Hi, I'd like you to start on a new machine. Our buyers are finishing contractors who run their own machines and pay for every repair. They can't find people to fill, paint and sand walls in new flats. I want a mobile robot that sprays putty and paint, and sands walls and ceilings, with the sander included. Rooms go up to 3.3 m. There's always material lying along the walls, so from 0.8 m off it should cover a strip 1.5 m wide right to the top. Then it should shift sideways along the wall without turning round.

It must carry tools of up to 10 kg on the ISO 9409-1-50-4-M6 face, which their other tools already have, and press the sander on with 80 N. One filling should take an 18-litre pail. It needs six hours of sanding on a 48 V battery; long spraying can run off the site's 230 V. The vans have 1.85 m of clear height and a tail lift for 700 kg, and flat doors mean a base no wider than 700 mm. Expect ramps of 1 in 12, 4 mm lips in the screed, and dust and drips everywhere. People walk around it, so finger gaps follow ISO 13854, and nothing may drop when the power fails.

We'll build 100 a year, and each should cost us no more than €35,000 to make. We're a sheet-metal and machining shop: the laser bed takes 3 x 1.5 m, and we have no stamping presses. A contractor's own mechanic should be able to change a failed unit with hand tools.

# The design

## What the room asks of the machine

The sander is the hardest tool. Its shroud is 436 mm across, so under a 3.3 m ceiling its centre is at 3082 mm. Standing 0.8 m off the wall, it must reach up and sideways together. On a wall the 80 N pushes the machine back; under a ceiling it adds to the arm's load. The van limits height, and the doors limit width.

## Getting to 3.3 m out of a 1.85 m van

| Question | Option | Result at the brief's limits |
|---|---|---|
| Height | Long arm, no lift | Links of 2.0 m in all; about 500 N m at the shoulder. Too heavy |
| | One-stage mast, 1.80 m tall | 0.88 m of travel; strip 1.2 m wide. Too narrow |
| | **Two-stage lift** | 1.10 m of travel; strip 1.9 m wide |
| Base | Two fixed drive wheels | Must turn to move along the wall |
| | Four steered drives | Two more drives and steering trains to buy and repair |
| | **Two steered drives, two sprung castors** | Moves sideways; all wheels stay loaded |
| Arm | Bought complete | Takes a large share of €35,000; repairs depend on its maker |
| | **Own arm from bought reducers and motors** | Joints can be changed singly |

The strip follows from the arm. Raised, the shoulder is at 2176 mm. With the wrist turned up, J4 is 786 mm above it, so links of 612 and 580 mm leave √(1192² − 786²) = 896 mm horizontally, or 913 mm with the wrist's 174 mm side offset. The wrist stands 516 mm ahead of J1, which leaves √(913² − 516²) = 753 mm each way. With the 390 mm disc, that is 1.9 m.

## Keeping four wheels on bare screed

A rigid four-wheeled base would lift a wheel on a lip. Each castor therefore slides on a spring of 245 N/mm that carries 1350 N. When one castor stands on a 4 mm lip, the base tips about the drives and each spring takes 2 mm, or 1840 N. With the 5640 N of weight central, (5640 − 2 × 1840)/2 = 980 N stays on each drive wheel.

The ramp needs 5640/12 + 2 % rolling resistance = 583 N. The hub drives give 2 × 68 N m/0.103 m = 1320 N, and grip at 0.5 gives 980 N. On a level floor with good grip, steering on the spot needs about 0.7 × 1470 N × 0.022 m = 23 N m; the train is rated at 80. It turns 120° each way, so the wheels can stand square to the base.

## A lift that holds without power

A ball screw raises the stage 550 mm, and two leaf chains over its sheave raise the carriage twice as far. The servo gives 2.4 N m × 2 through the belt, or 2.7 kN at the screw at 90 % efficiency, against an estimated load of 1.6 kN. A belt can break, so a second brake sits on the screw itself: 5 N m holds 2π × 5/0.01 = 3.1 kN.

The stretched arm puts about 250 + 470 N × 0.34 m = 410 N m on the carriage. Over blocks 188 mm apart, that is 1.1 kN a block, against a rating of 26.5 kN. The nut floats 2 mm each way and tilts, so the screw carries thrust alone.

## Six joints in three sizes

| Joint | Needs | Rated / peak | Brake at output |
|---|---|---|---|
| J1 | 80 N × 0.75 m = 60 N m at the strip's edge | 275 / 484 N m | 480 N m |
| J2 | About 250 N m, estimate to be tested | 275 / 484 N m | 480 N m |
| J3 | About 125 N m, estimate to be tested | 140 / 229 N m | 240 N m |
| J4 | 98 N × 0.29 m + 80 N × 0.12 m = 38 N m | 46 / 70 N m | 60 N m |
| J5, J6 | No more than J4 | 46 / 70 N m | 60 N m |

Each joint is a cartridge of strain wave reducer, frameless motor, brake and encoders in a T-shaped casting. The reducer's crossed roller bearing carries the link. The joints' ranges are wide enough to swing the shroud into the machine: from rest, it is in the tower's roof with J3 turned 206°, in the forearm with J4 turned 110°, and in the shoulder with J5 turned 130°. The computer therefore refuses every path that brings the sander against the machine. The upper arm tube sees 250 N m/22 500 mm³ = 11 MPa at its turned seat, before the pinholes' local effect.

## Pressing evenly with 80 N

An arm alone follows a wavy wall poorly, so the head floats 20 mm on a ball spline and tilts 5° about two axes. The spring gives 17 to 182 N at 8.3 N/mm. On a wall, 80 N takes (80 − 17)/8.3 = 8 mm; under a ceiling the head's 70 N is added, and it takes 16 mm.

## Wet side, dry side

A welded well under the arm's slot catches drips. With two bulkheads it parts the electrics from pump, barrel and hoses. Filtered air keeps the dry side at slight overpressure. Cables cross in rubber entry plates, and a pipe drains the wet side through both decks.

Arm leads run through a duct, a cable chain and the hollow joints, from plug to plug. The high-pressure hose is bent at 90 mm radius, and the suction hose has a 38 mm bore.

## Pieces and processes

With 100 machines a year and no stamping, flat and bent sheet carries most of the work.

| Pieces | Material | Process and what it asks |
|---|---|---|
| Decks | S235, 9.5 mm | Laser cut, drilled, tapped |
| Mast, stage, carriage | S235 tube and plate | Welded; rail and block seats then milled 1 mm deep |
| Shells, doors, well | DC01, 1.5 mm | Laser and bend; lips stiffen the doors. The tower's blank, about 1.7 x 1.4 m, fits the bed |
| Swivel bases, castor hubs and heads | 6061-T6 | Turned, drilled in a jig |
| Steering gears | C45 | Turned and hobbed |
| Barrel | Stainless 304 | Rolled corners, welded |
| Joint housings, elbow | A356 | Sand cast, 600 housings a year from three patterns; seats milled |
| Joint caps | ABS | Injection moulded outside, 1° draft |
| Motor cases, hubs, collars | 6061-T6 | Turned; a case's stator and bearing seats in one chucking |
| Sander frame; shroud | 6061-T6; 5052-H32 | Laser cut and reamed; spun |

Bought complete: hub drives, servos, reducers, frameless motors, bearings, rails, ball screw, battery, pump, vacuum, controllers, scanners and switchgear.

## Building and repairing it

The decks come first, then wheel units and battery box from below. The mast, screw, stage and carriage follow, then the electrical plate with the well, then vacuum, pump and barrel. The tower's shell is lowered over all this, the front shell slides on from the front, and the arm and sander go on last.

For repairs, wheel units unbolt downward and the battery slides out to the right. Three screws open a joint's cap to reach its board. The sander comes off with four M6 screws, one plug, and the dust hose with its earth lead.

## Check against the brief

| Target | Verdict |
|---|---|
| 3.3 m high, 1.5 m strip from 0.8 m off | Width met by geometry: 1.9 m. Missed at the very top: the shroud keeps the disc 23 mm off the ceiling, and that edge is left to handwork until the shroud gets a lift-off segment there. How the segment parts from the shroud and is held has to be worked out, together with the arm's room to swing it. With the disc 23 mm higher the strip is still 1.8 m wide; escaping dust and finger safety with the segment off have to be tested |
| Sideways travel | Met: steering ±120° |
| 10 kg tool | To be tested: J2 has only a tenth in hand at full stretch |
| 80 N on walls | To be tested; the float takes 8 of 20 mm |
| 80 N on ceilings | Missed at full stretch: 250 + 80 × 1.3 = 354 N m on J2, and 125 + 80 × 0.7 = 181 N m on J3. Work therefore stays within about 1.0 m of the shoulder and 0.5 m of the elbow, measured level: the computer refuses ceiling paths beyond that and moves the base instead. Both distances rest on the estimates for J2 and J3, and are set again once those torques are measured |
| ISO 9409-1-50-4-M6 | Met |
| 18 litres | Met: 21 litres |
| Six hours at 48 V | To be tested: 11.4 kWh × 0.9/1.68 kW = 6.1 h, sanding 70 % of the time. With the disc on the wall throughout, it is 10.26 kWh/2.21 kW = 4.6 h. Whether the six hours include moving about must be asked of the buyer; if not, the battery has to grow |
| Long spraying on 230 V | Met for power: the 32 A inlet gives 7.4 kW, and the pump takes 3 kW |
| Base 700 mm wide | Met only as drawn: 700 mm over the upper deck. Paint and cutting tolerance come on top, so the deck must be drawn narrower by both before release. In its rest position the shroud stands 7 mm past the left edge, so the arm must turn in at doors |
| Van height 1.85 m | Met: 1.77 m with aerials |
| 700 kg | Met: design mass 575 kg |
| Ramps and 4 mm lips | To be tested; the sums hold with the weight central, lift down and arm folded |
| Dust and drips | To be tested |
| ISO 13854 | Met at the arm's foot, 26 mm, and where the cable chain passes its slot's edge, 25 mm. A chain 53 mm wide would pass that edge at 6 mm, and fingers need 25 mm, so the chain is 34 mm wide and the bracket at its moving end stops flush with it. The leads' bundle, 14 mm thick, fits between the chain's cheeks, which leave 34 − 14 = 20 mm. To be tested elsewhere |
| Nothing drops | To be tested; the brakes' torque exceeds the load on lift and arm |
| Repair with hand tools | To be tested with a contractor's mechanic |
| €35,000 | Not costed: bought parts, material and shop hours have to be priced before release. Two drives instead of four, our own arm, three joint sizes and bent sheet serve it |

The outside hoses and the spray and blade tools are separate from this design. The tower has their outlets. Spraying putty and paint is therefore not shown yet: gun and hoses have to be chosen, then tried with the pump.

The shroud's lift-off segment is not yet in the model that follows. I'm holding its release until it is made.

design.py (build123d, millimetres) builds the pieces and their assembly, and ends with product, the parts list, where each made piece names the folder of its shop programs. Its other words: bodies: what moves as one, the first standing still; joins: how the copies of a body hold; joints: a tree, each at 0 in the pose drawn; stops: copies that meet at the end of a range; couples: gears, screws, belts and cables; rolls: how it runs on the floor; springs: their two ends; cables: drawn only; order: each copy with the way it comes from, and how far; show: about six seconds of the product at work; along: threaded on before the wire is fixed; slings: cloth or cord fast to two bodies; bends: pressed aside as the other moves; yearly: how many are made in a year; spec: the ratings, loads, sizes and flows of such a product; drives: what moves each axis; tools: tool points with their payload. Part 1 of 7:

FILE: design.py
"""Wall spraying and sanding robot: steered base, cabinet, two-stage lift, six-axis arm and round sander."""
import math
from collections import defaultdict
from contextlib import contextmanager
from types import SimpleNamespace

from build123d import *


# ---------------------------------------------------------------- stock and screws
SKIN, SHEET, PLATE_S, PLATE_M, PLATE_L, PLATE_XL = 1.52, 3.04, 4.76, 7.94, 9.53, 12.7
PITCH = {2.5: 0.45, 3: 0.5, 4: 0.7, 5: 0.8, 6: 1, 8: 1.25, 10: 1.5, 20: 1.5}
CLEARANCE = {2.5: 2.9, 3: 3.4, 4: 4.5, 5: 5.5, 6: 6.6, 8: 9, 10: 11}
NUTS = {4: (7, 3.2, 5), 6: (10, 5.2, 7), 8: (13, 6.8, 9.2)}  # flats, height, height with nylon insert
KEYS = {14: (5, 2.3), 15: (5, 2.3), 19: (6, 2.8)}  # DIN 6885: width, and depth in the hub
HEAVY_WALL = 6.35  # of box tubes that are tapped M6
SINK = 2.24  # countersink over thread size, ISO 10642
SLIP, PRESS, BOND, LEAD = 0.04, 0.03, 0.05, 0.5  # play of a spigot, interference, glue line, lead-in chamfer
SOCKET_PLAY, BAND_STRETCH = 0.12, 0.98
DOWEL, TUBE_PIN = 6, 4

# ---------------------------------------------------------------- chassis
DECK_X, DECK_Y, DECK_R = 425, 350, 45  # half sizes and corner of the upper deck
LOW_X, LOW_Y, LOW_R, LOW_Z = 420, 342, 25, 317  # lower deck
RAIL, RAIL_X, RAIL_Y, RAIL_SHORT = 50.8, 325, 240, 35  # box tubes between the decks; the long ones stop short of the scanners
RAIL_Z = LOW_Z + PLATE_L
DECK = RAIL_Z + RAIL + PLATE_L  # top of the upper deck
LONG_RAIL_HOLES, CROSS_RAIL_HOLES = (-290, -90, 90, 270), (-120, 120)
BOX_X, BOX_Y, BOX_Z, BOX_LIP = 138, 337, 75, 25  # battery box
BOX_STRAP, BOX_STRAP_Y = 20, -215
BOX_HANGERS = [(sx * 150, y) for sx in (-1, 1) for y in (-305, -100, 100, 305)]
COVER_SCREWS = [(sx * 126, z) for sx in (-1, 1) for z in (118, 272)]
BATTERY, BATTERY_PLUG_Y = (220, 640, 216), 262  # slides out to the right between the lips
BATTERY_SCREWS = [(sx * 85, sy * 270) for sx in (-1, 1) for sy in (-1, 1)]
BATTERY_WAY, MOTOR_WAY, LARGE_WAY, SMALL_WAY = (-14, 85), (-14, 148), 54, 20  # cable holes in the decks, on the dry side, closed with foam after wiring
# The rails fence a room between the decks, from which the cabinet's fan draws; its air comes in from below through two filters
FILTER_AT, FILTER, FILTER_FLANGE, FILTER_SCREWS = (188, -15), (48, 150, 45), 3, [(0, -83), (0, 83)]
FAN_AT, FAN, FAN_H, FAN_BORE, FAN_PITCH = (-80, -10), 120, 38, 116, 105
DRAIN_AT, DRAIN_PIPE, DRAIN_L = (172, -124), 20, 90  # empties the wet side through both decks
RAIL_PLUG_T = 4
SCANNER = (359, -284)  # its twin is at the opposite corner
SCANNER_SCREWS = [(-38, 0), (0, 38)]

# ---------------------------------------------------------------- wheel units; local +y is inboard
WHEEL_X, WHEEL_Y, WHEEL_D, TYRE = 285, 205, 206, 65
AXLE_Z, TRAIL = WHEEL_D / 2, 28
STEER_POSE, CASTOR_POSE = (-27, 0), (-29, 0)
BASE_D, BASE_T, SKIRT_D, SKIRT_BORE, SKIRT_Z, BASE_PCD = 250, 16, 212, 196, 257, 232
IDLER_WINDOW, IDLER_WINDOW_Z = 78, 282
BASE_DOWEL_ANGLE = 30  # two dowels set each drive's base to its idler
# Crossed roller bearing of each swivel
SLEW_D = 80  # bore
SLEW_OD = 165  # outer diameter
SLEW_B = 22  # width
SLEW_PITCH = 124  # rollers' circle
SLEW_ROLLER = 8.8  # roller diameter, about
SLEW_N = 10  # holes in each ring
SLEW_PCI = 97  # inner ring's holes' circle
SLEW_TH = 5  # inner ring's thread, right through
SLEW_PCO = 148  # outer ring's holes' circle
SLEW_HOLE = 5.5  # outer ring's screw hole
SLEW_HEAD = 9.5  # counterbore diameter
SLEW_SINK = 5.4  # counterbore depth
SLEW_Z = LOW_Z - BASE_T - SLEW_B
HEAD_D, HEAD_Z, HEAD_BORE, HEAD_STEP = 165, 240, 30, 118
# Each castor's head slides in its hub against a spring of 245 N/mm that carries 1350 N, so both drive wheels stay loaded on an uneven floor
CASTOR_DROOP, CASTOR_BUMP, CASTOR_HUB_Z, CASTOR_BUSH = 4, 5, 264, (60, 65, 40)
CASTOR_SPRING_D, CASTOR_WIRE, CASTOR_COILS, CASTOR_FREE, CASTOR_FITTED, CASTOR_SPRING_Z = 44, 7.938, 3.5, 67.5, 62, HEAD_Z + 7
CASTOR_FACE, CASTOR_ROOF = CASTOR_HUB_Z - CASTOR_BUMP, CASTOR_SPRING_Z + CASTOR_FITTED
DROOP_SCREWS, DROOP_SCREW_L, DROOP_POCKET = [(0, -68), (0, 68)], 16, 18  # they also keep the head from turning in the hub
DROOP_SEAT = CASTOR_HUB_Z - DROOP_SCREW_L + CASTOR_DROOP
MODULE, RING_TEETH, IDLER_TEETH, PINION_TEETH, GEAR_Z, GEAR_T, BACKLASH = 2, 92, 48, 20, 263, 14, 0.15
IDLER_AT = MODULE * (RING_TEETH + IDLER_TEETH) / 2
PINION_AT = IDLER_AT + MODULE * (IDLER_TEETH + PINION_TEETH) / 2
STEER_PLATE_Z, PILLAR_X, STEER_PCD, STEER_SHAFT = 250.5, 52, 70, 14
PILLAR_Z, IDLER_BEARING = STEER_PLATE_Z + PLATE_M, (17, 40, 12)
IDLER_SEAT_Z, TRAIN_X, TRAIN_Y0, TRAIN_Y1 = GEAR_Z + IDLER_BEARING[2], 68, 90, PINION_AT + 38
KEY, PINION_KEYWAY, PINION_TOP = KEYS[STEER_SHAFT][0], STEER_SHAFT / 2 + KEYS[STEER_SHAFT][1], GEAR_Z + GEAR_T + 11
YOKE = (110, 76.2, 31.75)
YOKE_SCREWS = [(sx * 30, sy * 20) for sx in (-1, 1) for sy in (-1, 1)]
YOKE_SIDE_Z, CHEEK_SCREW_XS, LUG_SCREW_XS = HEAD_Z - YOKE[2] / 2, (-43, 43), (-43, -15, 15, 43)  # M10
YOKE_ROOF, YOKE_CHANNEL = WHEEL_D + 9, TYRE + 3  # a channel over the tread lets crumbs of putty through

# ---------------------------------------------------------------- cabinet
CAB_X, CAB_Y, CAB_R = 412, 335, 40
TOP_Z, BIN_Z, ROOF_Z = 903, 1016, 1750  # front cabinet, barrel compartment, tower
SEAM_X, BIN_X, TOWER_X, TOWER_Y, TOWER_R, TOWER_OPEN_X, ROOF_OPEN_X = -125, 35, 15, 140, 30, 76, 124
SLOT_Y0, SLOT_Y1, SLOT_CHAIN_Y, SLOT_CHAIN_X, NOTCH_Z, TOWER_SLOT_Y = -94, 164, 202, -262, 822, -88  # the arm's foot and the cable chain pass the edges at 25 or more, ISO 13854
# The well under the slot keeps dust, drips and hands off the electrics
WELL_FRONT, WELL_STEP, WELL_X1, WELL_Z, WELL_TOP, WELL_LEG_XS = (-405, 794), (-40, 612), 34, 524, TOP_Z - 4, (-349, -15)
# With two bulkheads it parts the dry side (electrics) from the wet side (pump, barrel, hoses)
BULKHEAD_XS, BULKHEAD_GAP, BULKHEAD_LAP_Z, SEAL_T, SEAL_LAP, FOAM = (-123, 28), 3, 660, 4, 8, 1.4  # a foam seal is so much wider than its gap
LOUVRE, LOUVRE_WINDOW, LOUVRE_YS, LOUVRE_Z, LOUVRE_SCREWS = (105, 200, 12), (84, 180), (-262, 264), 770, [(sx * 47, sy * 80) for sx in (-1, 1) for sy in (-1, 1)]
# Each cable passes a bulkhead in a rubber entry plate: its middle, its window, and the place and size of each hole
SIDE_ENTRY_AT, SIDE_ENTRY = (-92, 565), (36, 102)
SIDE_ENTRY_HOLES = [(16 * (k % 2) - 8, 12 * (k // 2) - 42, d) for k, d in enumerate((3, 3, 2, 2, 3, 3, 4, 3, 4, 4, 4, 4, 4, 4, 8, 6))]
REAR_ENTRY_AT, REAR_ENTRY, REAR_ENTRY_HOLES = (138, 498), (66, 26), [(-20, 0, 14), (4, 0, 8), (22, 0, 4)]
EXHAUST_D, EXHAUST_BORE, EXHAUST_SLOT, EXHAUST_PITCH = 124, 104, 8, 13  # the vacuum blows out through slots in the roof
DOOR_GAP, DOOR_LIP, LATCH_IN, LATCH_PLAY, HINGE_AXIS = 2, 15, 46, 0.4, 8
CAM_Z = -SKIN - SHEET - LATCH_PLAY  # behind the door's face
RECESS_X0, RECESS_X1, RECESS_Z, RECESS_H, RECESS_DEEP, PANEL_X, PANEL_DEEP = 88, 341, 1371, 80, 55, 176, 24
DIAL_X, STOP_X, START_X, CONTROL_HOLE, CONTROL_NOTCH = 133, 214, 302, 22.3, (3.2, 24.1)  # IEC 60947-5-1, size 22, with the notch against turning
CONTROL_NUT, SOCKET_WAY = 27, 42  # a socket reaches the buttons' nuts through the recess's back
PORT_XS, PORT_Z, OUTLET_Z = (310, 239), 1632, 1566
PUCKS = [(258, -284), (232, 88)]  # aerials on the roof
INLET_X, INLET_Z = -67, 464
GUARD_LEG, GUARD_Z0, GUARD_Z1, GUARD_SCREW_ZS = 77, 370, 502, (420, 480)  # dark corner covers
LIGHT_LEG, LIGHT_Z, LIGHT_H = 105, 583, 16
EYE_Z = 407  # red range sensors
CLEAT, CLEAT_T, CLEAT_L, CLEAT_HOLE = 19.05, 3.175, 60, 12  # each has a weld nut, and is screwed from below


HINGE_IN = 70


def door(origin, across, inward, width, height, latch=0, step=None):
    """A door's opening: x runs from the hinge side to the latch side, y inward, z along the hinge."""
    plane = Plane(origin, x_dir=across, z_dir=Vector(across).cross(Vector(inward)))
    return SimpleNamespace(plane=plane, width=width, height=height, latch=latch, step=step, hinges=(HINGE_IN - height / 2, height / 2 - HINGE_IN))


DOORS = {
    "Left door": door((292, -CAB_Y, 629), (-1, 0, 0), (0, 1, 0), 394, 418),
    "Front door": door((-CAB_X, -244, 612), (0, 1, 0), (1, 0, 0), 414, 318),
    "Right door": door((-304, CAB_Y, 704), (1, 0, 0), (0, -1, 0), 312, 318, 53),
    "Upper rear door": door((CAB_X, 99, 1500), (0, -1, 0), (-1, 0, 0), 371, 430),
    "Lower rear door": door((CAB_X, -164, 792), (0, 1, 0), (-1, 0, 0), 324, 758, step=(263, 103)),
    "Lid": door((222, 174, BIN_Z), (0, 1, 0), (0, 0, -1), 118, 250),  # lies inside the barrel's rim
}
HANDLE_IN, HANDLE_TOP, HANDLE_RISE, HANDLE_FOOT, HANDLE_D, HANDLE_R = 16, 88, 15, 14, 6.35, 10  # its legs splay at 45 degrees

# ---------------------------------------------------------------- inside the cabinet
POST, POST_WALL, POST_XS, POST_YS, SHELF_Z = 25.4, 2, (222, 360), (-222, -108), 1275
STAND_SCREWS = [(x, y) for x in (258, 324) for y in POST_YS]
VACUUM, VACUUM_D, VACUUM_H, VACUUM_PCD, VACUUM_BASE, DUST_BIN_H = (279, -156), 196, 450, 80, 14, 230  # the bin draws out over the upper rear door's sill
PUMP = (25, -200)
PUMP_SCREWS = [(sx * 115, sy * 80) for sx in (-1, 1) for sy in (-1, 1)]
BARREL, BARREL_SIZE, BARREL_R, BARREL_Z, BARREL_H = (217, 231), (310, 162), 30, 530, 478  # 21 litres to the return port
BARREL_STAND, STAND_LEG, DRAIN_X, SUCTION_BORE, ELBOW_DROP, RETURN_AT = (257, BARREL[1]), 75, -117, 38, 60, (45, 452)
RETURN_BORE = 13
DELIVERY_D, DELIVERY_BEND, DELIVERY_RISER_Y = 21, 90, -10  # compact two-braid hose, bore 13, 27.5 MPa, with room for a straight ferrule at each end
BARREL_EARS = [(0, -92), (60, -92)]
BARREL_FEET = [(sx * (STAND_LEG + 20), sy * 60) for sx in (-1, 1) for sy in (-1, 1)]
TRAY_OUTLINE = [(-380, -300), (-126, -300), (-126, -95), (17, -95), (17, 54), (-46, 54), (-46, 180), (17, 180), (17, 278), (-305, 278), (-305, 226), (-380, 226)]
TRAY_SCREWS = [(-368, -288), (-137, -288), (-137, -112), (3, 266), (-293, 266)]
UNITS = {  # length, width, height and places of the boxes on the electrical plate
    "Inverter": ((100, 160, 380), [(-305, -200)]),
    "Arm controller": ((95, 160, 300), [(-195, -200)]),
    "Computer": ((70, 150, 170), [(-335, 15)]),
    "Safety controller": ((45, 100, 115), [(-270, 15)]),
    "Converter": ((50, 120, 110), [(-216, 15)]),
    "Router": ((30, 56, 100), [(-335, 153)]),
    "Mains contactor": ((40, 120, 110), [(-165, 15)]),
    "Servo drive": ((38, 100, 150), [(-275 + 46 * k, 200) for k in range(5)]),
}
UNIT_FOOT, UNIT_FLANGE, TRAY_Z = 8, 4, DECK + PLATE_S
# Main switch and all fuses face the right door, from a board on the well's wall
SWITCHGEAR = {"Main switch": (90, -45), "Fuse box": (60, -128), "Contactor box": (120, -226)}  # width and place
SWITCHGEAR_L, SWITCHGEAR_DEEP, SWITCHGEAR_Z, SWITCHBOARD_XS = 150, 70, 770, (-292, 6)
SWITCHBOARD_Y = SLOT_CHAIN_Y + SKIN + PLATE_S
SWITCHGEAR_FEET = [(0, s * (SWITCHGEAR_L / 2 + UNIT_FOOT)) for s in (-1, 1)]
EARTH_BAR, EARTH_FEET, EARTH_SCREW = (-57, 200), [(0, -48), (0, 48)], (-20, 295)
EARTH_STUDS = [(x, CAB_Y - SKIN, 450) for x in (10, 62)]  # one in each shell

# ---------------------------------------------------------------- lift
LIFT_Y, LIFT_GAUGE, STROKE = 22, 70, 550  # centre, half spacing of the columns, travel of each stage
OVERTRAVEL, SWITCH_PAST = 10, 8  # beyond each end of the stroke: the buffer, and the middle of the end switch, which trips 4 before that
GUIDE = SimpleNamespace(width=23, high=22, over=40, gap=5.5, block=48, long=84, holes=35, pitch=60)  # profile rail 25
CARRIAGE_X, STAGE_TUBE, MAST_TUBE = 7, 50.8, 63.5
SEAT, SEAT_R = 1, 8  # the seats of rails and blocks are milled so deep after welding; their corners
STAGE_X = CARRIAGE_X + GUIDE.over - 2 * SEAT
MAST_X = STAGE_X + STAGE_TUBE + GUIDE.over - 2 * SEAT
SCREW_X = MAST_X + MAST_TUBE / 2
MAST_Z0, MAST_Z1, STAGE_FOOT_Z, STAGE_Z1 = DECK + PLATE_XL, 1735, 600, 1740
STAGE_Z0 = STAGE_FOOT_Z + PLATE_XL
MAST_SCREWS = [(x, sy * 88) for x in (112, 235, 356) for sy in (-1, 1)]
MAST_TIE_ZS, MAST_BLOCK_ZS, CARRIAGE_BLOCK_ZS = (1205, 1440, 1700), (1262, 1620), (680, 868)
FRONT_RAIL, REAR_RAIL = (622, 900), (622, 1080)  # foot and length
DRIVE_PLATE_Z, BELT_SPAN, BELT_Z, BELT_W, BELT_TEETH, BELT_PITCH = 462, 128.8, 440.5, 15, (44, 22), 5
BELT_GUARD_Z, BELT_GUARD_HALF, BELT_GUARD_SCREWS = BELT_Z - 11, 43, [(232, -54), (232, 54)]
BELT_SET, JACK_Z, JACK_GAP = 1.5, 30, 10  # the servo slides so far each way; a jack screw tensions the belt and keeps it so
SCREW_END, SERVO_SHAFT, SERVO_SHOULDER = 15, 19, 4
PULLEY_RIM, SHAFT_END_Z = 1.5, BELT_Z - 0.8  # an end screw and a washer hold each pulley against its shaft's shoulder
SERVO_Z, SERVO_PCD = DRIVE_PLATE_Z + PLATE_XL, 90
SUPPORT_H, SUPPORT_FLANGE, SUPPORT_PILOT, SUPPORT_PCD, SUPPORT_BOSS, SUPPORT_BOSS_T = 52, 22, 57, 70, 72, 19.05  # FK20; its boss is faced and bored after welding
SUPPORT_Z = SERVO_Z + SUPPORT_BOSS_T - SEAT
BALL_SCREW_Z, BALL_SCREW_L, BALL_LEAD = SUPPORT_Z + SUPPORT_FLANGE, 700, 10
# The stage rests on the nut through a sliding washer and a spherical bearing, and a fork takes the torque: the nut floats 2 each way and tilts freely, and bears thrust alone
NUT_D, NUT_L, NUT_FLANGE, NUT_FLANGE_T, NUT_FLATS, NUT_FLOAT = 40, 85, 62, 12, 48, 2  # DIN 69051
NUT_BEARING, NUT_WASHER, NUT_ROOM, SCREW_WAY = (40, 68, 19), (42, 66, 1.5), 76, 29
NUT_SEAT_Z = STAGE_FOOT_Z + SEAT - NUT_WASHER[2] - NUT_BEARING[2]
NUT_Z = NUT_SEAT_Z - NUT_FLANGE_T
NUT_FORK_XS, NUT_FORK_HALF, NUT_FORK_DEEP, NUT_FORK_SCREWS = (-24, 60), 34, 8, [(49, -24), (49, 24)]
NUT_FORK_TOP = NUT_Z - 0.5 + NUT_FORK_DEEP
# The load turns the screw with 2.5 N m, so the screw has a brake of its own at its top, which holds with or without the belt
SCREW_BRAKE_Z, SCREW_BRAKE_D, SCREW_BRAKE_H, SCREW_BRAKE_PCD, SCREW_BRAKE_YS = 1240, 70, 34, 60, (-20, 20)
NUT_HOLES = [(25.5 * math.cos(math.radians(a)), 25.5 * math.sin(math.radians(a))) for a in (0, 45, 135, 180, 225, 315)]
BUFFER_X, CARRIAGE_BUFFER_X, BUFFER_H = 116, 22, 12
MAST_BAR_ZS = (STAGE_FOOT_Z - OVERTRAVEL - BUFFER_H - PLATE_XL, STAGE_Z0 + STROKE + OVERTRAVEL + BUFFER_H)
SHEAVE_X, SHEAVE_Z, SHEAVE_R, SHEAVE_W, CHAIN_Y = STAGE_X + STAGE_TUBE / 2, 1682, 45, 68, 22
ANCHOR_H, TENSIONER_UP, TENSIONER_STUD = 34, 14, 42
GROOVE_W, SHEAVE_TREAD = 14, 2 * SHEAVE_R - 12
CARRIAGE_Z0, CARRIAGE_Z1, CARRIAGE_HALF, FLOOR_Z, LUG_Z, RIB_Y = STAGE_Z0 + BUFFER_H + OVERTRAVEL, 898, 100, 827, 780, 30
STAGE_BAR_Z = LUG_Z + PLATE_XL + STROKE + OVERTRAVEL + BUFFER_H
BELLOWS_X, BELLOWS_HALF, PLEAT, PLEATS, LOWER_PLEATS = -20, 104, 20, 48, 40
SIDE_Z0, SIDE_SCREW_ZS, SIDE_OUT, SIDE_TAB_X, HEAD_SCREW_X = 880, (940, 1310, 1580), BELLOWS_HALF + 1.5, 36, -3
CHAIN_X0, CHAIN_X1, CHAIN_Y0, CHAIN_Y1, CHAIN_T, CHAIN_PITCH = -25, -210, 143, 177, 40, 25  # cable chain
CHAIN_TOP, CHAIN_LOOP_Z, CHAIN_END = 1632, 807, 907
BRACKET_H, BRACKET_X0, BRACKET_X1, BRACKET_SCREW_XS, BRACKET_WAY_X, BRACKET_RIB, GROMMET_D, TOWER_WAY = 48, 186, 68, (86, 172), 117, 10, 18, 30
DUCT, DUCT_Z0, DUCT_Z1 = (25, 16), 640, 1575  # holds the arm's leads clear of the stage

# ---------------------------------------------------------------- arm
ARM_X, ARM_Y, FOOT_Z, SHOULDER_Z = -313, 35, 893, 1076
UPPER_ARM, FOREARM, UPPER_LEAN, FORE_LEAN = 612, 580, 14.8, 33.6
FULL_TURNS, ELBOW_REACH = (-360, 360), 160  # the elbow folds so far each way from straight
FOOT_D, FOOT_PCD, FOOT_POCKET, FOOT_SEAT, PEDESTAL_D = 206, 168, 23, 16, 190
FOOT_BORE, PEDESTAL_BASE, PEDESTAL_FLOOR, PEDESTAL_PCD, PEDESTAL_WAY_Z = 136, 136, 14, 108, 38  # the bowl leaves room for fingers over the notch
UPPER_TUBE, FORE_TUBE, TUBE_WALL, CABLE_TUBE_WALL = 107.95, 76.2, 3.175, 2.38
UPPER_SEAT, FORE_SEAT, TUBE_BOND, TUBE_PIN_IN = 107, 75.4, 0.1, 6  # the tubes' turned ends, their glue line, and two pins that clock each end
CAP_DRAFT = 1  # the caps taper to leave their mould
CAP_SLANT, CAP_WALL, CAST_WALL, HUB_DROP, HUB_FLOOR, HUB_WALL, STANDOFF, BOARD_T = 10, 3, 5, 8, 7, 9, 8, 1.6
CHIP_H, READ_GAP, TRACK_W = 0.9, 0.6, 3.5  # encoder chips under the board, their air gap, and the width of a ring's magnet track
ELBOW_LEG, ELBOW_BEND, ELBOW_END, ELBOW_NECK, ELBOW_SOCKET, ELBOW_BELLY = 61, 63, 98, 90, 28, 130
REDUCER_BOLTS = 12
FLANGE_OUT, FLANGE_PCD, FLANGE_PILOT, FLANGE_RIM = 103, 50, 31.5, 63  # ISO 9409-1-50-4-M6


def joint_size(**sizes):
    """One size of arm joint. z runs along its axis from the branch toward the output, x along the branch."""
    j = SimpleNamespace(**sizes)
    j.out = j.front - HUB_DROP  # the reducer's output face
    j.seat = j.out - j.out_high  # its flange's seat
    j.rear = j.seat - j.deep  # its motor face
    j.stack_top = j.rear - 11
    j.stack_end = j.stack_top - j.stack
    j.floor = j.stack_end - 7  # inside of the motor case
    j.case_end = j.floor - 9
    j.brake_end = j.case_end - j.brake
    j.board_z = j.brake_end - STANDOFF
    j.ring_z = j.board_z + CHIP_H + READ_GAP  # both encoder rings end in this plane, one inside the other
    j.shaft_end = j.ring_z + 3
    j.tube_seat = j.tube_bearing[0] - PRESS
    j.seam = -(j.branch / 2 + 6) + j.barrel / 2 * math.tan(math.radians(CAP_SLANT))  # the cap's seam on the axis
    j.cap_pcd = j.barrel - 15
    j.band = j.side - j.barrel / 2 - 4 if j.side - j.barrel / 2 < 16 else 12
    return j


# Each board carries only its own motor: a pigtail, soldered through two holes, plugs into the trunk's T branch.
SUPPLY_ANGLE, BUS_ANGLE, BRAKE_ANGLE, SOCKET_IN = 24, 342, 102, 4.5  # the sockets for bus and brake lie flat at the rim, and face outward
DRIVER_PIGTAIL, WRIST_PIGTAIL = ((30, 37.2), 3, 3.6), ((23, 28.4), 1.75, 2.7)  # radii of the holes, their size, and the wire's: 2.5 and 1 mm2
DRIVER_TRACKS, WRIST_TRACKS = (47, 35), (32.5, 22.5)  # circles on which the motor's and the output's encoder are read
LARGE = joint_size(name="large", barrel=152, branch=144, socket=130, front=84, side=92, back=87, plug=13, radial=5, radials=8, cap_screw=4, cap_edge=8,
                   seal=142, flange=11, pcd=132, bolt=5, body=115, deep=32.5, out_high=25, bore=36, shaft=44, out_d=97, out_pcd=72, out_bolt=6, ring=14,
                   stator=85, gap=63, rotor=51, stack=23, case=91, case_pcd=103, case_bolt=4, bearing=(45, 58, 7), brake=20, brake_pcd=76, tube=31.75, board=84, board_pcd=64, bridge=33,
                   tube_bearing=(30, 37, 4), pigtail=DRIVER_PIGTAIL, tracks=DRIVER_TRACKS)
MEDIUM = joint_size(name="medium", barrel=120, branch=110, socket=98, front=61, side=76, back=82, plug=13, radial=5, radials=6, cap_screw=4, cap_edge=10,
                    seal=110, flange=9, pcd=102, bolt=4, body=90, deep=27.5, out_high=21, bore=29, shaft=35, out_d=76, out_pcd=57, out_bolt=5, ring=12,
                    stator=70, gap=51, rotor=40, stack=18, case=75, case_pcd=82, case_bolt=3, bearing=(35, 47, 7), brake=16, brake_pcd=64, tube=22.225, board=84, board_pcd=64, bridge=33,
                    tube_bearing=(20, 27, 4), pigtail=DRIVER_PIGTAIL, tracks=DRIVER_TRACKS)
SMALL = joint_size(name="small", barrel=92, branch=82, socket=70, front=58, side=62, back=79, plug=12, radial=4, radials=6, cap_screw=3, cap_edge=10,
                   seal=80, flange=7, pcd=73, bolt=3, body=65, deep=28.5, out_high=20, bore=19, shaft=24, out_d=54, out_pcd=40, out_bolt=4, ring=10,
                   stator=50, gap=35, rotor=26, stack=18, case=54, case_pcd=59.5, case_bolt=2.5, bearing=(25, 37, 7), brake=13, brake_pcd=42.5, tube=17.462, board=65, board_pcd=46, bridge=25,
                   tube_bearing=(15, 21, 4), pigtail=WRIST_PIGTAIL, tracks=WRIST_TRACKS)
LEAD_WAY, LEAD_WAY_Z, SLEEVE_L = 4, 3.5, 5  # the stator's leads leave the motor case in silicone sleeves
WAVE_T, WAVE_SQUEEZE = 0.3, 0.3  # a wave washer between brake and rotor bearing takes up the length of the stack
BOARD_HOLE, PHASE_ANGLES, PHASE_WIRE = 16, (60, 180, 300), (1.4, 0.5)  # each half bridge lies between two screws
TRUNK_PLUG = (11, 24, 22)  # high, wide and long, on the motor case in each joint's branch
LOWER_COLLAR, UPPER_COLLAR, WRIST_COLLAR, COLLAR_FLOOR = 34, 24, 28, 5
UPPER_TUBE_L = UPPER_ARM - LARGE.side - MEDIUM.side - 2 * COLLAR_FLOOR
FORE_TUBE_L = FOREARM - (ELBOW_END - ELBOW_SOCKET) - SMALL.side - COLLAR_FLOOR

# ---------------------------------------------------------------- sander; z runs from the tool flange to the wall, x is up
STEM_D, STEM_END, FLOAT, STEM_SEAT, STEM_COLLAR = 33, 100, 20, 31, 12
# The head floats on a ball spline against a spring of 17 to 182 N, which under a ceiling bears the head's weight too
SPLINE_D, SPLINE_NUT_D, SPLINE_NUT_L, SPLINE_NUT_END, SPLINE_END = 13.6, 23, 65, 112, 150  # the long nut bears the overhung head
SPLINE_Z = SPLINE_NUT_END - SPLINE_NUT_L
SPRING_D, SPRING_WIRE, SPRING_COILS, SPRING_FREE, SPRING_FLOOR, SPRING_TOP = 20, 2.4, 7.5, 49.5, -2, SPLINE_Z - SKIN
NUT_SCREW_Z, HUB_SCREW_Z, BOSS_D, BOSS_END, SPLINE_FLAT = SPLINE_Z + 25, SPLINE_END - 11, 26, SPLINE_END + 7, 6
CARRIER_Z, CARRIER_PCD, HUB_PCD = STEM_END, 42, 36
CARRIER_FACE = CARRIER_Z + PLATE_S
FORK_Z, FORK_SCREW_XS = SPLINE_END + PLATE_M, (-26, 8)  # the fork stands on the float plate
PIVOT_BUSH, PIVOT_COLLAR, PIVOT_L = (10, 12, 18), 1, 12  # bore, seat and flange of the bushes; flange's thickness; the screw's shoulder
# The head hangs in a gimbal whose axes cross on the disc's
PIVOT_Z, MOTOR_Z, MOTOR_XS, MOTOR_HALF, TILT, PAD_AT, PAD_H, PAD_SQUEEZE = 230, 136, (-52, 96), 45, 5, (19, 26), 26, 1.5
PIVOT_GAP, GIMBAL_T, GIMBAL_HALF, GIMBAL_SIDE = PIVOT_COLLAR + 0.1, 19.05, 60, 12
GIMBAL_XS, FORK_Y = (MOTOR_XS[0] - PIVOT_GAP, MOTOR_XS[1] + PIVOT_GAP), GIMBAL_HALF + PIVOT_GAP
SHROUD_Z, SHROUD_D, SHROUD_BACK, SHROUD_H, SHROUD_T, SHROUD_HOLE, SHROUD_PCD = 248, 436, 404, 40, 1.9, 62, 76
DISC_Z, DISC_D, DISC_PCD, DUST_AT = 268, 390, 44, 176
TOOL_LEAD_ANGLE, TOOL_LEAD_Z, TOOL_SOCKET = 100, 23, 20  # the tool's socket, on the far side of the flange
EARTH_ANGLE = 235  # a screw on the flange earths the dust hose
DAMPERS, TRAVEL_SENSOR, ROD_D, ROD_L = [(26, -68), (34, 62)], (-66, 0), 8, 55  # three cylinders on the carrier, whose rods follow the float plate
SPUR_ANGLE, SPUR_L, SPUR_W, SPUR_HOLES = 216, 196, 36, (103, 144, 168)
CAMERA_AT, CAMERA_HOLES = 103, (83, 123)


# ================================================================ features
UP, DOWN, CUT = Vector(0, 0, 1), Vector(0, 0, -1), Mode.SUBTRACT
X, Y = Vector(1, 0, 0), Vector(0, 1, 0)
FEATURES = SimpleNamespace(profiles=[], holes=[])  # the turned profiles and drilled holes built so far, for the shop's programs


def polar(radius, angle):
    return radius * math.cos(math.radians(angle)), radius * math.sin(math.radians(angle))


def circle_of(pcd, count, z=0, start=0):
    return [(*polar(pcd / 2, start + k * 360 / count), z) for k in range(count)]


def level(points, z):
    return [(x, y, z) for x, y in points]


def block(x0, x1, y0, y1, z0, z1, mode=Mode.ADD):
    with Locations(((x0 + x1) / 2, (y0 + y1) / 2, (z0 + z1) / 2)):
        Box(abs(x1 - x0), abs(y1 - y0), abs(z1 - z0), mode=mode)


def rod(d, start, way, length, mode=Mode.ADD):
    with Locations(Plane(start, z_dir=way)):
        Cylinder(d / 2, length, align=(Align.CENTER, Align.CENTER, Align.MIN), mode=mode)


def disc(d, z0, z1, mode=Mode.ADD):
    rod(d, (0, 0, min(z0, z1)), UP, abs(z1 - z0), mode)


def outline(points, plane=Plane.XY):
    """A face through corners (u, v) or (u, v, radius)."""
    face = Face(Wire.make_polygon([p[:2] for p in points]))
    for radius in {p[2] for p in points if len(p) > 2 and p[2]}:
        face = face.fillet_2d(radius, [v for v in face.vertices() if any(p[2:] == (radius,) and math.dist(p[:2], (v.X, v.Y)) < 1e-6 for p in points)])
    return plane * face


def rounded(x0, x1, y0, y1, radius):
    return [(x0, y0, radius), (x1, y0, radius), (x1, y1, radius), (x0, y1, radius)]


def centred(width, height, radius):
    return rounded(-width / 2, width / 2, -height / 2, height / 2, radius)


def slab(points, z0, z1, plane=Plane.XY, mode=Mode.ADD):
    extrude(outline(points, plane.offset(z0)), z1 - z0, dir=plane.z_dir, mode=mode)


def slot(length, width, at, angle, z0, z1, plane=Plane.XY, mode=CUT):
    with BuildSketch(plane.offset(z0)) as sketch:
        with Locations(at):
            SlotOverall(length, width, rotation=angle)
    extrude(sketch.sketch, z1 - z0, dir=plane.z_dir, mode=mode)


def turn(profile, mode=Mode.ADD, plane=Plane.XY):
    """Revolves corners (diameter, z) or (diameter, z, chamfer) about the plane's z."""
    corners = []
    for k, p in enumerate(profile):
        here = Vector(p[0] / 2, p[1])
        near = [Vector(q[0] / 2, q[1]) for q in (profile[k - 1], profile[(k + 1) % len(profile)])]
        corners += [here + (q - here).normalized() * p[2] for q in near] if len(p) > 2 else [here]
    FEATURES.profiles.append([(2 * c.X, c.Y) for c in corners])
    revolve(plane * Face(Wire.make_polygon([(c.X, 0, c.Y) for c in corners])), Axis(plane.origin, plane.z_dir), mode=mode)


def ring(bore, d, z0, z1, edge=0, mode=Mode.ADD):
    turn([(a, z, edge) if edge else (a, z) for a, z in ((bore, z0), (d, z0), (d, z1), (bore, z1))], mode)


def fold(path, t, radius, z0, z1, plane=Plane.XY):
    """Bent sheet, t thick on the left of the path; a corner (u, v, radius) has an inside radius of its own."""
    points, sides = [Vector(*p[:2]) for p in path], []
    ways = [(b - a).normalized() for a, b in zip(points, points[1:])]
    for shift in (0, t):
        left = [UP.cross(w) * shift for w in ways]
        edges, last = [], points[0] + left[0]
        for k, (a, b) in enumerate(zip(ways, ways[1:]), 1):
            sense, half = math.copysign(1, a.cross(b).Z), math.radians(a.get_angle(b)) / 2
            r = (path[k][2] if len(path[k]) > 2 else radius) + (t if sense > 0 else 0)
            start, end = points[k] - a * r * math.tan(half) + left[k - 1], points[k] + b * r * math.tan(half) + left[k]
            edges += [Edge.make_line(last, start), Edge.make_tangent_arc(start, a, end)]
            last = end
        sides.append([*edges, Edge.make_line(last, points[-1] + left[-1])])
    ends = [Edge.make_line(p, p + UP.cross(w) * t) for p, w in ((points[0], ways[0]), (points[-1], ways[-1]))]
    extrude(plane.offset(z0) * Face(Wire([*sides[0], ends[1], *sides[1], ends[0]])), z1 - z0, dir=plane.z_dir)


def drill(d, spots, way, depth, thread=0, blind=False, sink=0):
    """Holes from each spot along way (or along way(spot)). A blind thread has its pilot hole three pitches deeper."""
    pilot = round(d - PITCH[d] + 0.01, 1) if thread else d
    deep = depth + 3 * PITCH[d] if thread and blind else depth
    top = [(0, -0.5), (sink / 2 + 0.5, -0.5), (d / 2, (sink - d) / 2)] if sink else [(0, -0.01 - 0.1 * d), (d / 2, -0.01 - 0.1 * d)]
    end = [(d / 2, depth), *([(pilot / 2, depth), (pilot / 2, deep)] if deep > depth else []), (0, deep + 0.3 * pilot * blind)]
    tool = Solid.revolve(Face(Wire.make_polygon([(r, 0, z) for r, z in top + end])), 360, Axis.Z)
    places = [Plane(spot, z_dir=way(spot) if callable(way) else way) for spot in spots]
    FEATURES.holes += [SimpleNamespace(at=p.origin, way=p.z_dir, d=pilot, depth=deep, thread=thread, thread_depth=depth, blind=blind, sink=sink) for p in places]
    add([p.location * tool for p in places], mode=CUT)


def tap(m, spots, way, depth, blind=False):
    drill(m, spots, way, depth, m, blind)


def clear(m, spots, way, depth, sunk=False):
    drill(CLEARANCE[m], spots, way, depth, sink=round(SINK * m, 2) * sunk)


def bores(d, spots, way, depth):
    """Plain holes and threads of bought parts."""
    with Locations(*[Plane(spot, z_dir=way) for spot in spots]):
        Cylinder(d / 2, depth, align=(Align.CENTER, Align.CENTER, Align.MIN), mode=CUT)


def threads(m, spots, way, depth, male=False):
    return [{"male": male, "d": m, "pitch": PITCH[m], "from": list(s), "to": list(Vector(s) + Vector(way) * depth)} for s in spots]


def inward(spot):
    return Vector(-spot[0], -spot[1], 0).normalized()


def teeth(count, z0, z1):
    """Cuts the gaps of involute teeth, 20 degrees, with a tooth on +x."""
    pitch = MODULE * count / 2
    base, root, tip = pitch * math.cos(math.radians(20)), pitch - 1.25 * MODULE, pitch + MODULE + 0.3
    roll = lambda r: math.tan(a := math.acos(min(base / r, 1))) - a
    flank = lambda r, s: polar(r, s * math.degrees(math.pi / count / 2 + BACKLASH / 2 / pitch - roll(pitch) + roll(r)))
    low = max(base, root + 0.6)
    with BuildSketch() as gap:
        with BuildLine():
            for s in (-1, 1):
                ThreePointArc(flank(low, s), flank((low + tip) / 2, s), flank(tip, s))
                Line(flank(low, s), (root, flank(low, s)[1] - s * 0.2))
            Line((root, flank(low, 1)[1] - 0.2), (root, flank(low, -1)[1] + 0.2))
            Line(flank(tip, 1), flank(tip, -1))
        make_face()
    extrude([Pos(0, 0, z0) * Rot(0, 0, (k + 0.5) * 360 / count) * gap.face() for k in range(count)], z1 - z0, dir=UP, mode=CUT)


def box_tube(size, wall, length):
    slab(rounded(-size / 2, size / 2, -size / 2, size / 2, 1.5 * wall), 0, length)
    slab(rounded(wall - size / 2, size / 2 - wall, wall - size / 2, size / 2 - wall, 0.5 * wall), 0, length, mode=CUT)


FRONT = Plane((0, 0, 0), x_dir=X, z_dir=-Y)  # u = x, v = z, thickness toward -y
SIDE = Plane((0, 0, 0), x_dir=Y, z_dir=X)  # u = y, v = z, thickness toward +x


# ================================================================ standard parts
def make_screw(standard, m, length):
    """Origin under the head, or on top of a countersunk one, shank along -z."""
    head, high, key = {"ISO4762": ({2.5: 4.5, 3: 5.5, 4: 7, 5: 8.5, 6: 10, 8: 13, 10: 16}[m], m, {2.5: 2, 3: 2.5, 4: 3, 5: 4, 6: 5, 8: 6, 10: 8}[m]),
                       "ISO7380": ({4: 7.6, 5: 9.5, 6: 10.5, 8: 14, 10: 17.5}.get(m), 0.55 * m, {4: 2.5, 5: 3, 6: 4, 8: 5, 10: 6}.get(m)),
                       "ISO10642": (SINK * m, 0, {4: 2.5, 5: 3, 6: 4, 8: 5}.get(m))}[standard]
    crown = {"ISO4762": [(m, 0), (head, 0), (head, high, 0.1 * m), (0, high)],
             "ISO7380": [(m, 0), (head, 0), (head, 0.1 * m), (0.8 * head, 0.7 * high), (0.55 * head, high), (0, high)],
             "ISO10642": [(m, (m - head) / 2), (head, 0), (0, 0)]}[standard]
    with BuildPart() as screw:
        turn([(0, -length), (m, -length), *crown])
        slab([polar(key / math.sqrt(3), 60 * k) for k in range(6)], high - 0.4 * m, high, mode=CUT)
    return screw.part


def make_bearing_ring(size, outer):
    bore, od, width = size
    middle = (bore + od) / 2
    with BuildPart() as race:
        ring(*((middle + 0.1, od) if outer else (bore, bore + 0.3 * (od - bore))), 0, width, 0.3)
        if outer:
            disc(middle + 1.8, 0.3 * width - 0.05, 0.7 * width + 0.05, CUT)  # raceway
        else:
            ring(bore + 1, middle - 0.1, 0.6, width - 0.6)  # cage
            ring(bore + 1, middle + 1.6, 0.3 * width, 0.7 * width)  # balls
    return race.part


def make_set_screw(m, length):
    with BuildPart() as screw:
        disc(m, -length, 0)
        slab([polar(m / 2 / math.sqrt(3), 60 * k) for k in range(6)], -0.4 * m, 0, mode=CUT)
    return screw.part


def make_shoulder_screw(length):
    """ISO 7379, shoulder 10 and thread M8; origin on the face that bears."""
    with BuildPart() as screw:
        turn([(0, -12), (8, -12), (8, 0), (10, 0), (10, length), (16, length), (16, length + 7, 0.8), (0, length + 7)])
        slab([polar(5 / math.sqrt(3), 60 * k) for k in range(6)], length + 3, length + 7, mode=CUT)
    return screw.part


def make_nut(m, locking=True):
    flats, high, top = NUTS[m]
    with BuildPart() as nut:
        slab([polar(flats / math.sqrt(3), 30 + 60 * k) for k in range(6)], 0, high)
        if locking:
            turn([(0, high), (0.94 * flats, high), (0.8 * flats, top), (0, top)])
        disc(m, 0, top, CUT)
    return nut.part


def make_flange_nut():
    with BuildPart() as nut:
        slab([polar(8 / math.sqrt(3), 60 * k) for k in range(6)], 0, 5)
        turn([(0, 0), (11.8, 0), (11.8, 1), (8, 1.7), (0, 1.7)])
        disc(5, 0, 5, CUT)
    return nut.part


def make_grommet(hole, bore, sheet):
    with BuildPart() as grommet:
        lip = hole + 3
        turn([(bore, -2.5, 1), (lip, -2.5, 1), (lip, 0), (hole, 0), (hole, sheet), (lip, sheet), (lip, sheet + 2.5, 1), (bore, sheet + 2.5, 1)])
    return grommet.part


def make_clinch_nut():
    with BuildPart() as nut:
        turn([(5, -0.9), (6.4, -0.9), (6.4, 0), (8.7, 0), (8.7, 2), (5, 2)])
    return nut.part


def make_weld_nut():
    with BuildPart() as nut:
        slab([polar(11 / math.sqrt(3), 60 * k) for k in range(6)], 0, 5)
        disc(6, 0, 5, CUT)
    return nut.part


def make_standoff():
    with BuildPart() as post:
        slab([polar(5.5 / math.sqrt(3), 60 * k) for k in range(6)], 0, STANDOFF)
        disc(3, -5, 0)
        disc(3, STANDOFF - 5, STANDOFF, CUT)
    return post.part


def make_sleeve(bore, d, length, edge=0.3):
    with BuildPart() as sleeve:
        ring(bore, d, 0, length, edge)
    return sleeve.part


def make_buffer(d, high, stud):
    with BuildPart() as buffer:
        turn([(0, -stud), (6, -stud), (6, 0), (d, 0), (d, high, 1.5), (0, high)])
    return buffer.part


# ================================================================ chassis
def station(x, y):
    """The frame of a wheel unit."""
    return Pos(x, y) * Rot(0, 0, 0 if y < 0 else 180)


def spot(frame, x, y=0, z=0):
    return (frame * Pos(x, y, z)).position


DRIVES = [station(-WHEEL_X, -WHEEL_Y), station(WHEEL_X, WHEEL_Y)]
CASTORS = [station(WHEEL_X, -WHEEL_Y), station(-WHEEL_X, WHEEL_Y)]
HALF_TURNS = [Rot(0, 0, 0), Rot(0, 0, 180)]
PILLARS = [(-PILLAR_X, PINION_AT), (PILLAR_X, PINION_AT)]
BASE_DOWELS = circle_of(BASE_PCD, 2, LOW_Z, BASE_DOWEL_ANGLE)
DECK_SCREWS = [tuple(spot(half, *p, DECK)) for half in HALF_TURNS for p in [*((x, -RAIL_Y) for x in LONG_RAIL_HOLES), *((RAIL_X, y) for y in CROSS_RAIL_HOLES)]]
STEER_WAY = (86, 117)  # hole for the steering motor's cable
FILTERS = [half * Pos(*FILTER_AT, LOW_Z) for half in HALF_TURNS]
WHEEL_WAYS = [spot(s, *p, LOW_Z) for s in DRIVES for p in ((0, 0), STEER_WAY)]


def wall_place(side, along, z):
    """On the inside of a cabinet wall: y points inward, z up."""
    x, y, angle = {"left": (along, SKIN - CAB_Y, 0), "rear": (CAB_X - SKIN, along, 90), "right": (along, CAB_Y - SKIN, 180), "front": (SKIN - CAB_X, along, 270)}[side]
    return Pos(x, y, z) * Rot(0, 0, angle)


FRONT_CLEATS = [wall_place(side, along, DECK) for side, along in (("left", -250), ("front", -140), ("right", -170), ("right", -5))]
TOWER_CLEATS = [wall_place(side, along, DECK) for side, along in (("left", -70), ("left", 240), ("rear", 100), ("right", 215))]
EYES = [wall_place("front", 168, EYE_Z), wall_place("front", -216, EYE_Z), wall_place("right", -244, EYE_Z)]


def make_lower_deck():
    with BuildPart() as deck:
        slab(rounded(-LOW_X, LOW_X, -LOW_Y, LOW_Y, LOW_R), LOW_Z, RAIL_Z)
        bores(SMALL_WAY, WHEEL_WAYS, UP, PLATE_L)
        bores(LARGE_WAY, [(*BATTERY_WAY, LOW_Z)], UP, PLATE_L)
        bores(DRAIN_PIPE + 0.2, [(*DRAIN_AT, LOW_Z)], UP, PLATE_L)
        for at in FILTERS:
            slab(centred(FILTER[0], FILTER[1], 3), 0, PLATE_L, Plane(at), CUT)
        tap(5, [spot(at, *p) for at in FILTERS for p in FILTER_SCREWS], UP, PLATE_L)
        tap(8, [spot(s, *p) for s in DRIVES + CASTORS for p in circle_of(BASE_PCD, 6, LOW_Z)] + [spot(s, *p, LOW_Z) for s in DRIVES for p in PILLARS], UP, PLATE_L)
        tap(6, level(BOX_HANGERS, LOW_Z), UP, PLATE_L)
        drill(DOWEL, [spot(s, *p) for s in DRIVES for p in BASE_DOWELS], UP, PLATE_L)
        drill(IDLER_BEARING[0], [spot(s, 0, IDLER_AT, LOW_Z) for s in DRIVES], UP, PLATE_L)
    return deck.part

def make_upper_deck():
    cut = GUARD_LEG + 1  # the corner covers reach down past the deck
    half = [(-DECK_X, -DECK_Y, DECK_R), (CAB_X - cut, -DECK_Y), (CAB_X - cut, 0.5 - CAB_Y), (CAB_X - 0.5, 0.5 - CAB_Y, CAB_R), (CAB_X - 0.5, cut - CAB_Y), (DECK_X, cut - CAB_Y)]
    with BuildPart() as deck:
        slab(half + [(-p[0], -p[1], *p[2:]) for p in half], DECK - PLATE_L, DECK)
        bores(LARGE_WAY, [spot(h, *SCANNER, DECK) for h in HALF_TURNS] + level([BATTERY_WAY, MOTOR_WAY], DECK), DOWN, PLATE_L)
        bores(FAN_BORE, [(*FAN_AT, DECK)], DOWN, PLATE_L)
        bores(DRAIN_PIPE + 0.2, [(*DRAIN_AT, DECK)], DOWN, PLATE_L)
        clear(6, DECK_SCREWS, DOWN, PLATE_L, sunk=True)
        clear(6, [spot(c, 0, CLEAT_HOLE, -PLATE_L) for c in FRONT_CLEATS + TOWER_CLEATS], UP, PLATE_L)
        tap(10, [(x, LIFT_Y + y, DECK) for x, y in MAST_SCREWS], DOWN, PLATE_L)
        tap(8, [spot(Pos(*PUMP), *p, DECK) for p in PUMP_SCREWS], DOWN, PLATE_L)
        tap(6, level([*STAND_SCREWS, *TRAY_SCREWS, EARTH_SCREW], DECK) + [spot(Pos(*BARREL_STAND), *p, DECK) for p in BARREL_FEET], DOWN, PLATE_L)
        tap(4, [spot(h * Pos(*SCANNER), *p, DECK) for h in HALF_TURNS for p in SCANNER_SCREWS], DOWN, PLATE_L)
    return deck.part


LONG_RAIL_X0, CROSS_RAIL_Y0 = -RAIL_X - RAIL / 2, RAIL / 2 - RAIL_Y


def make_long_rail():
    with BuildPart() as rail:
        box_tube(RAIL, HEAVY_WALL, -2 * LONG_RAIL_X0 - RAIL_SHORT)
        tap(6, [(RAIL / 2, 0, x - LONG_RAIL_X0) for x in LONG_RAIL_HOLES], -X, HEAVY_WALL)
    return rail.part


def make_cross_rail():
    with BuildPart() as rail:
        box_tube(RAIL, HEAVY_WALL, -2 * CROSS_RAIL_Y0)
        tap(6, [(RAIL / 2, 0, y - CROSS_RAIL_Y0) for y in CROSS_RAIL_HOLES], -X, HEAVY_WALL)
    return rail.part


def make_rail_plug():
    with BuildPart() as plug_body:
        slab(centred(RAIL, RAIL, 1.5 * HEAVY_WALL), 0, RAIL_PLUG_T)
        fillet(plug_body.faces().sort_by(Axis.Z)[-1].edges(), RAIL_PLUG_T - 1)
        slab(centred(*[RAIL - 2 * HEAVY_WALL + PRESS] * 2, 0.5 * HEAVY_WALL), -14, 0)
        slab(centred(*[RAIL - 2 * HEAVY_WALL - 5] * 2, 2), -14, 0, mode=CUT)
    return plug_body.part


def make_air_filter():
    """Drops out below the deck."""
    wide, long, high = FILTER
    with BuildPart() as cassette:
        slab(centred(wide + 4, long + 30, 20), -FILTER_FLANGE, 0)
        slab(centred(wide - 0.6, long - 0.6, 3), 0, high)
        slab(centred(wide - 4, long - 6, 1), -FILTER_FLANGE, high, mode=CUT)
        pleats = [((long - 6) * (k / 24 - 0.5), 2 if k % 2 else high - 8) for k in range(25)]
        slab(pleats + [(y, z + 6) for y, z in pleats[::-1]], 2 - wide / 2, wide / 2 - 2, SIDE)
        bores(CLEARANCE[5], level(FILTER_SCREWS, 0), DOWN, FILTER_FLANGE)
    return cassette.part


def make_battery_box_half():
    """Two are welded together along the floor."""
    wall, low, high = BOX_Y - 2 * SHEET, BOX_Z + 3 * SHEET, LOW_Z - 3 * SHEET
    with BuildPart() as box:
        fold([(0, BOX_Z), (BOX_X, BOX_Z), (BOX_X, LOW_Z - SHEET), (BOX_X + 21, LOW_Z - SHEET)], SHEET, SHEET, -wall, wall, FRONT)
        fold([(BOX_X - BOX_LIP, -BOX_Y), (BOX_X, -BOX_Y), (BOX_X, BOX_Y), (BOX_X - BOX_LIP, BOX_Y)], SHEET, SHEET, low, high)  # lips for the covers
        for s in (-1, 1):
            drill(6.4, [(x, s * BOX_Y, z) for x, z in COVER_SCREWS if x > 0], Y * -s, SHEET)  # clinch nuts at the right-hand end
        clear(6, [p for p in level(BOX_HANGERS, LOW_Z) if p[0] > 0], DOWN, SHEET)
        clear(6, [p for p in level(BATTERY_SCREWS, BOX_Z) if p[0] > 0], UP, SHEET)
    return box.part


def make_box_strap():
    with BuildPart() as strap:
        slab(rounded(BOX_STRAP_Y - BOX_STRAP / 2, BOX_STRAP_Y + BOX_STRAP / 2, BOX_Z + SHEET, LOW_Z - 3 * SHEET, 1), BOX_X, BOX_X + SHEET, SIDE)
    return strap.part


def make_battery_cover():
    half = BOX_X - 2 * SHEET - 0.3
    with BuildPart() as cover:
        slab(rounded(-half, half, BOX_Z + SHEET, LOW_Z - 1, 2), BOX_Y - SHEET - PLATE_S, BOX_Y - SHEET, FRONT)
        tap(5, [(x, SHEET - BOX_Y, z) for x, z in COVER_SCREWS], Y, PLATE_S)
    return cover.part


def make_battery_hatch():
    with BuildPart() as hatch:
        slab(rounded(-BOX_X, BOX_X, BOX_Z, LOW_Z - 1, 2), -BOX_Y - SHEET, -BOX_Y, FRONT)
        clear(5, [(x, BOX_Y, z) for x, z in COVER_SCREWS], Y, SHEET)
    return hatch.part


def make_battery():
    x, y, z = BATTERY
    with BuildPart() as pack:
        slab(rounded(-x / 2, x / 2, -y / 2, y / 2, 8), 0, z)
        block(BATTERY_WAY[0] - 20, BATTERY_WAY[0] + 20, BATTERY_PLUG_Y, y / 2 - 8, z, z + 18)  # two-pole plug, just behind the hatch
        bores(6, level(BATTERY_SCREWS, 0), UP, 12)
    return pack.part


def make_scanner():
    with BuildPart() as scanner:
        slab(rounded(-29, 29, -29, 29, 10), 0, 48)
        slab([(-44, -7, 3), (0, -7), (7, 0), (7, 44, 3), (-7, 44, 3), (-44, 7, 3)], 0, 4)
        turn([(0, 0), (50, 0), (50, -22), (46, -55, 2), (0, -55)])  # the window looks out between the decks
        bores(4.5, level(SCANNER_SCREWS, 0), UP, 4)
    return scanner.part


# ================================================================ wheel units
def make_swivel_base():
    seat = LOW_Z - BASE_T
    with BuildPart() as base:
        turn([(130, LOW_Z, LEAD), (BASE_D, LOW_Z, 1), (BASE_D, seat, 1), (SKIRT_D, seat), (SKIRT_D, SKIRT_Z, 1), (SKIRT_BORE, SKIRT_Z, LEAD), (SKIRT_BORE, seat - 8),
              (SLEW_OD + SOCKET_PLAY, seat - 8, LEAD), (SLEW_OD + SOCKET_PLAY, seat), (130, seat, LEAD)])
        block(-IDLER_WINDOW / 2, IDLER_WINDOW / 2, 80, SKIRT_D, SKIRT_Z, IDLER_WINDOW_Z, CUT)
        clear(8, circle_of(BASE_PCD, 6, LOW_Z), DOWN, BASE_T)
        drill(DOWEL, BASE_DOWELS, DOWN, BASE_T)
        tap(5, circle_of(SLEW_PCO, SLEW_N, LOW_Z), DOWN, BASE_T)
    return base.part


def make_slew_outer_ring():
    p, h, c = SLEW_PITCH / 2, SLEW_ROLLER * 0.707, SLEW_B / 2
    with BuildPart() as ring:
        with BuildSketch(Plane.XZ):
            with BuildLine():  # the V is the rollers' track
                Polyline((p + 0.25, 0), (SLEW_OD / 2, 0), (SLEW_OD / 2, SLEW_B), (p + 0.25, SLEW_B), (p + 0.25, c + h), (p + 0.25 + h, c), (p + 0.25, c - h), close=True)
            make_face()
        revolve(axis=Axis.Z)
        chamfer(ring.edges().filter_by(GeomType.CIRCLE).group_by(SortBy.RADIUS)[-1], SLEW_B * 0.05)
        with Locations((0, 0, SLEW_B)):
            with PolarLocations(SLEW_PCO / 2, SLEW_N):
                CounterBoreHole(SLEW_HOLE / 2, SLEW_HEAD / 2, SLEW_SINK)
    return ring.part


def make_slew_inner_ring():
    p, h, c = SLEW_PITCH / 2, SLEW_ROLLER * 0.707, SLEW_B / 2
    with BuildPart() as ring:
        with BuildSketch(Plane.XZ):
            with BuildLine():
                Polyline((SLEW_D / 2, 0), (p - 0.25, 0), (p - 0.25, c - h), (p, c - h), (p + h, c), (p, c + h), (p - 0.25, c + h), (p - 0.25, SLEW_B), (SLEW_D / 2, SLEW_B), close=True)
            make_face()
        revolve(axis=Axis.Z)
        chamfer(ring.edges().filter_by(GeomType.CIRCLE).group_by(SortBy.RADIUS)[0], SLEW_B * 0.05)
        with PolarLocations(SLEW_PCI / 2, SLEW_N):
            Cylinder(SLEW_TH / 2, 2 * SLEW_B, mode=Mode.SUBTRACT)  # tapped through
    return ring.part


def make_steering_gear():
    tip = MODULE * (RING_TEETH + 2)
    with BuildPart() as gear:  # its step keeps fingers out of the skirt
        turn([(HEAD_BORE, HEAD_Z, 1), (HEAD_D, HEAD_Z, 1), (HEAD_D, SKIRT_Z - 1), (tip - 11, SKIRT_Z - 1, LEAD), (tip - 11, GEAR_Z), (tip, GEAR_Z), (tip, GEAR_Z + GEAR_T),
              (HEAD_STEP, GEAR_Z + GEAR_T), (HEAD_STEP, SLEW_Z, LEAD), (SLEW_D - SLIP, SLEW_Z), (SLEW_D - SLIP, SLEW_Z + 5, 1), (HEAD_BORE, SLEW_Z + 5, 1)])
        clear(5, circle_of(SLEW_PCI, SLEW_N, HEAD_Z), UP, SLEW_Z - HEAD_Z, sunk=True)
        tap(8, level(YOKE_SCREWS, HEAD_Z), UP, 20, blind=True)
        teeth(RING_TEETH, GEAR_Z, GEAR_Z + GEAR_T)
    return gear.part


def make_castor_hub():
    """Turns with the slewing bearing, and reaches up through it with the seats of bush and spring."""
    (_, seat, long), flange, top = CASTOR_BUSH, SLEW_Z - 2, LOW_Z - 2
    with BuildPart() as cup:
        turn([(seat, CASTOR_HUB_Z, LEAD), (HEAD_D, CASTOR_HUB_Z, 1), (HEAD_D, flange, 1), (HEAD_STEP, flange), (HEAD_STEP, SLEW_Z, LEAD), (SLEW_D - SLIP, SLEW_Z), (SLEW_D - SLIP, top, 1), (24, top, LEAD),
              (24, CASTOR_ROOF), (seat - 3, CASTOR_ROOF), (seat - 3, CASTOR_HUB_Z + long), (seat, CASTOR_HUB_Z + long)])
        clear(5, circle_of(SLEW_PCI, SLEW_N, CASTOR_HUB_Z), UP, SLEW_Z - CASTOR_HUB_Z, sunk=True)
        tap(8, level(DROOP_SCREWS, CASTOR_HUB_Z), UP, flange - CASTOR_HUB_Z)
    return cup.part


def make_castor_bush():
    bore, seat, long = CASTOR_BUSH
    return make_sleeve(bore + SLIP / 2, seat + PRESS, long, LEAD)


def make_castor_head():
    """Carries the yoke; its hollow plunger holds the spring."""
    d, well, top = CASTOR_BUSH[0] - SLIP, CASTOR_SPRING_D + 2, CASTOR_ROOF - CASTOR_BUMP - 1
    with BuildPart() as head:
        turn([(0, HEAD_Z), (HEAD_D, HEAD_Z, 1), (HEAD_D, CASTOR_FACE, 1), (d, CASTOR_FACE), (d, top, 1), (well, top, 1), (well, CASTOR_SPRING_Z), (0, CASTOR_SPRING_Z)])
        tap(8, level(YOKE_SCREWS, HEAD_Z), UP, CASTOR_FACE - HEAD_Z)
        drill(10.2, level(DROOP_SCREWS, CASTOR_FACE), DOWN, CASTOR_FACE - HEAD_Z)
        bores(DROOP_POCKET, level(DROOP_SCREWS, HEAD_Z), UP, DROOP_SEAT - HEAD_Z)
    return head.part


def make_castor_spring():
    with BuildPart() as spring:
        ring(CASTOR_SPRING_D - 2 * CASTOR_WIRE, CASTOR_SPRING_D, 0, CASTOR_FITTED)
    return spring.part


def make_idler_gear():
    tip, seat = MODULE * (IDLER_TEETH + 2), IDLER_BEARING[1] - PRESS / 2
    with BuildPart() as gear:
        turn([(seat, GEAR_Z, LEAD), (tip, GEAR_Z), (tip, GEAR_Z + GEAR_T), (34, GEAR_Z + GEAR_T, LEAD), (34, IDLER_SEAT_Z), (seat, IDLER_SEAT_Z)])
        teeth(IDLER_TEETH, GEAR_Z, GEAR_Z + GEAR_T)
    return gear.part


def make_steering_pinion():
    tip = MODULE * (PINION_TEETH + 2)
    with BuildPart() as gear:
        turn([(STEER_SHAFT, GEAR_Z, LEAD), (tip, GEAR_Z), (tip, GEAR_Z + GEAR_T), (28, GEAR_Z + GEAR_T), (28, PINION_TOP, LEAD), (STEER_SHAFT, PINION_TOP, LEAD)])
        teeth(PINION_TEETH, GEAR_Z, GEAR_Z + GEAR_T)
        block(0, PINION_KEYWAY, -KEY / 2, KEY / 2, GEAR_Z, PINION_TOP, CUT)  # keyway, DIN 6885
        tap(5, [(-14, 0, GEAR_Z + GEAR_T + 5.5)], X, 8)
    return gear.part
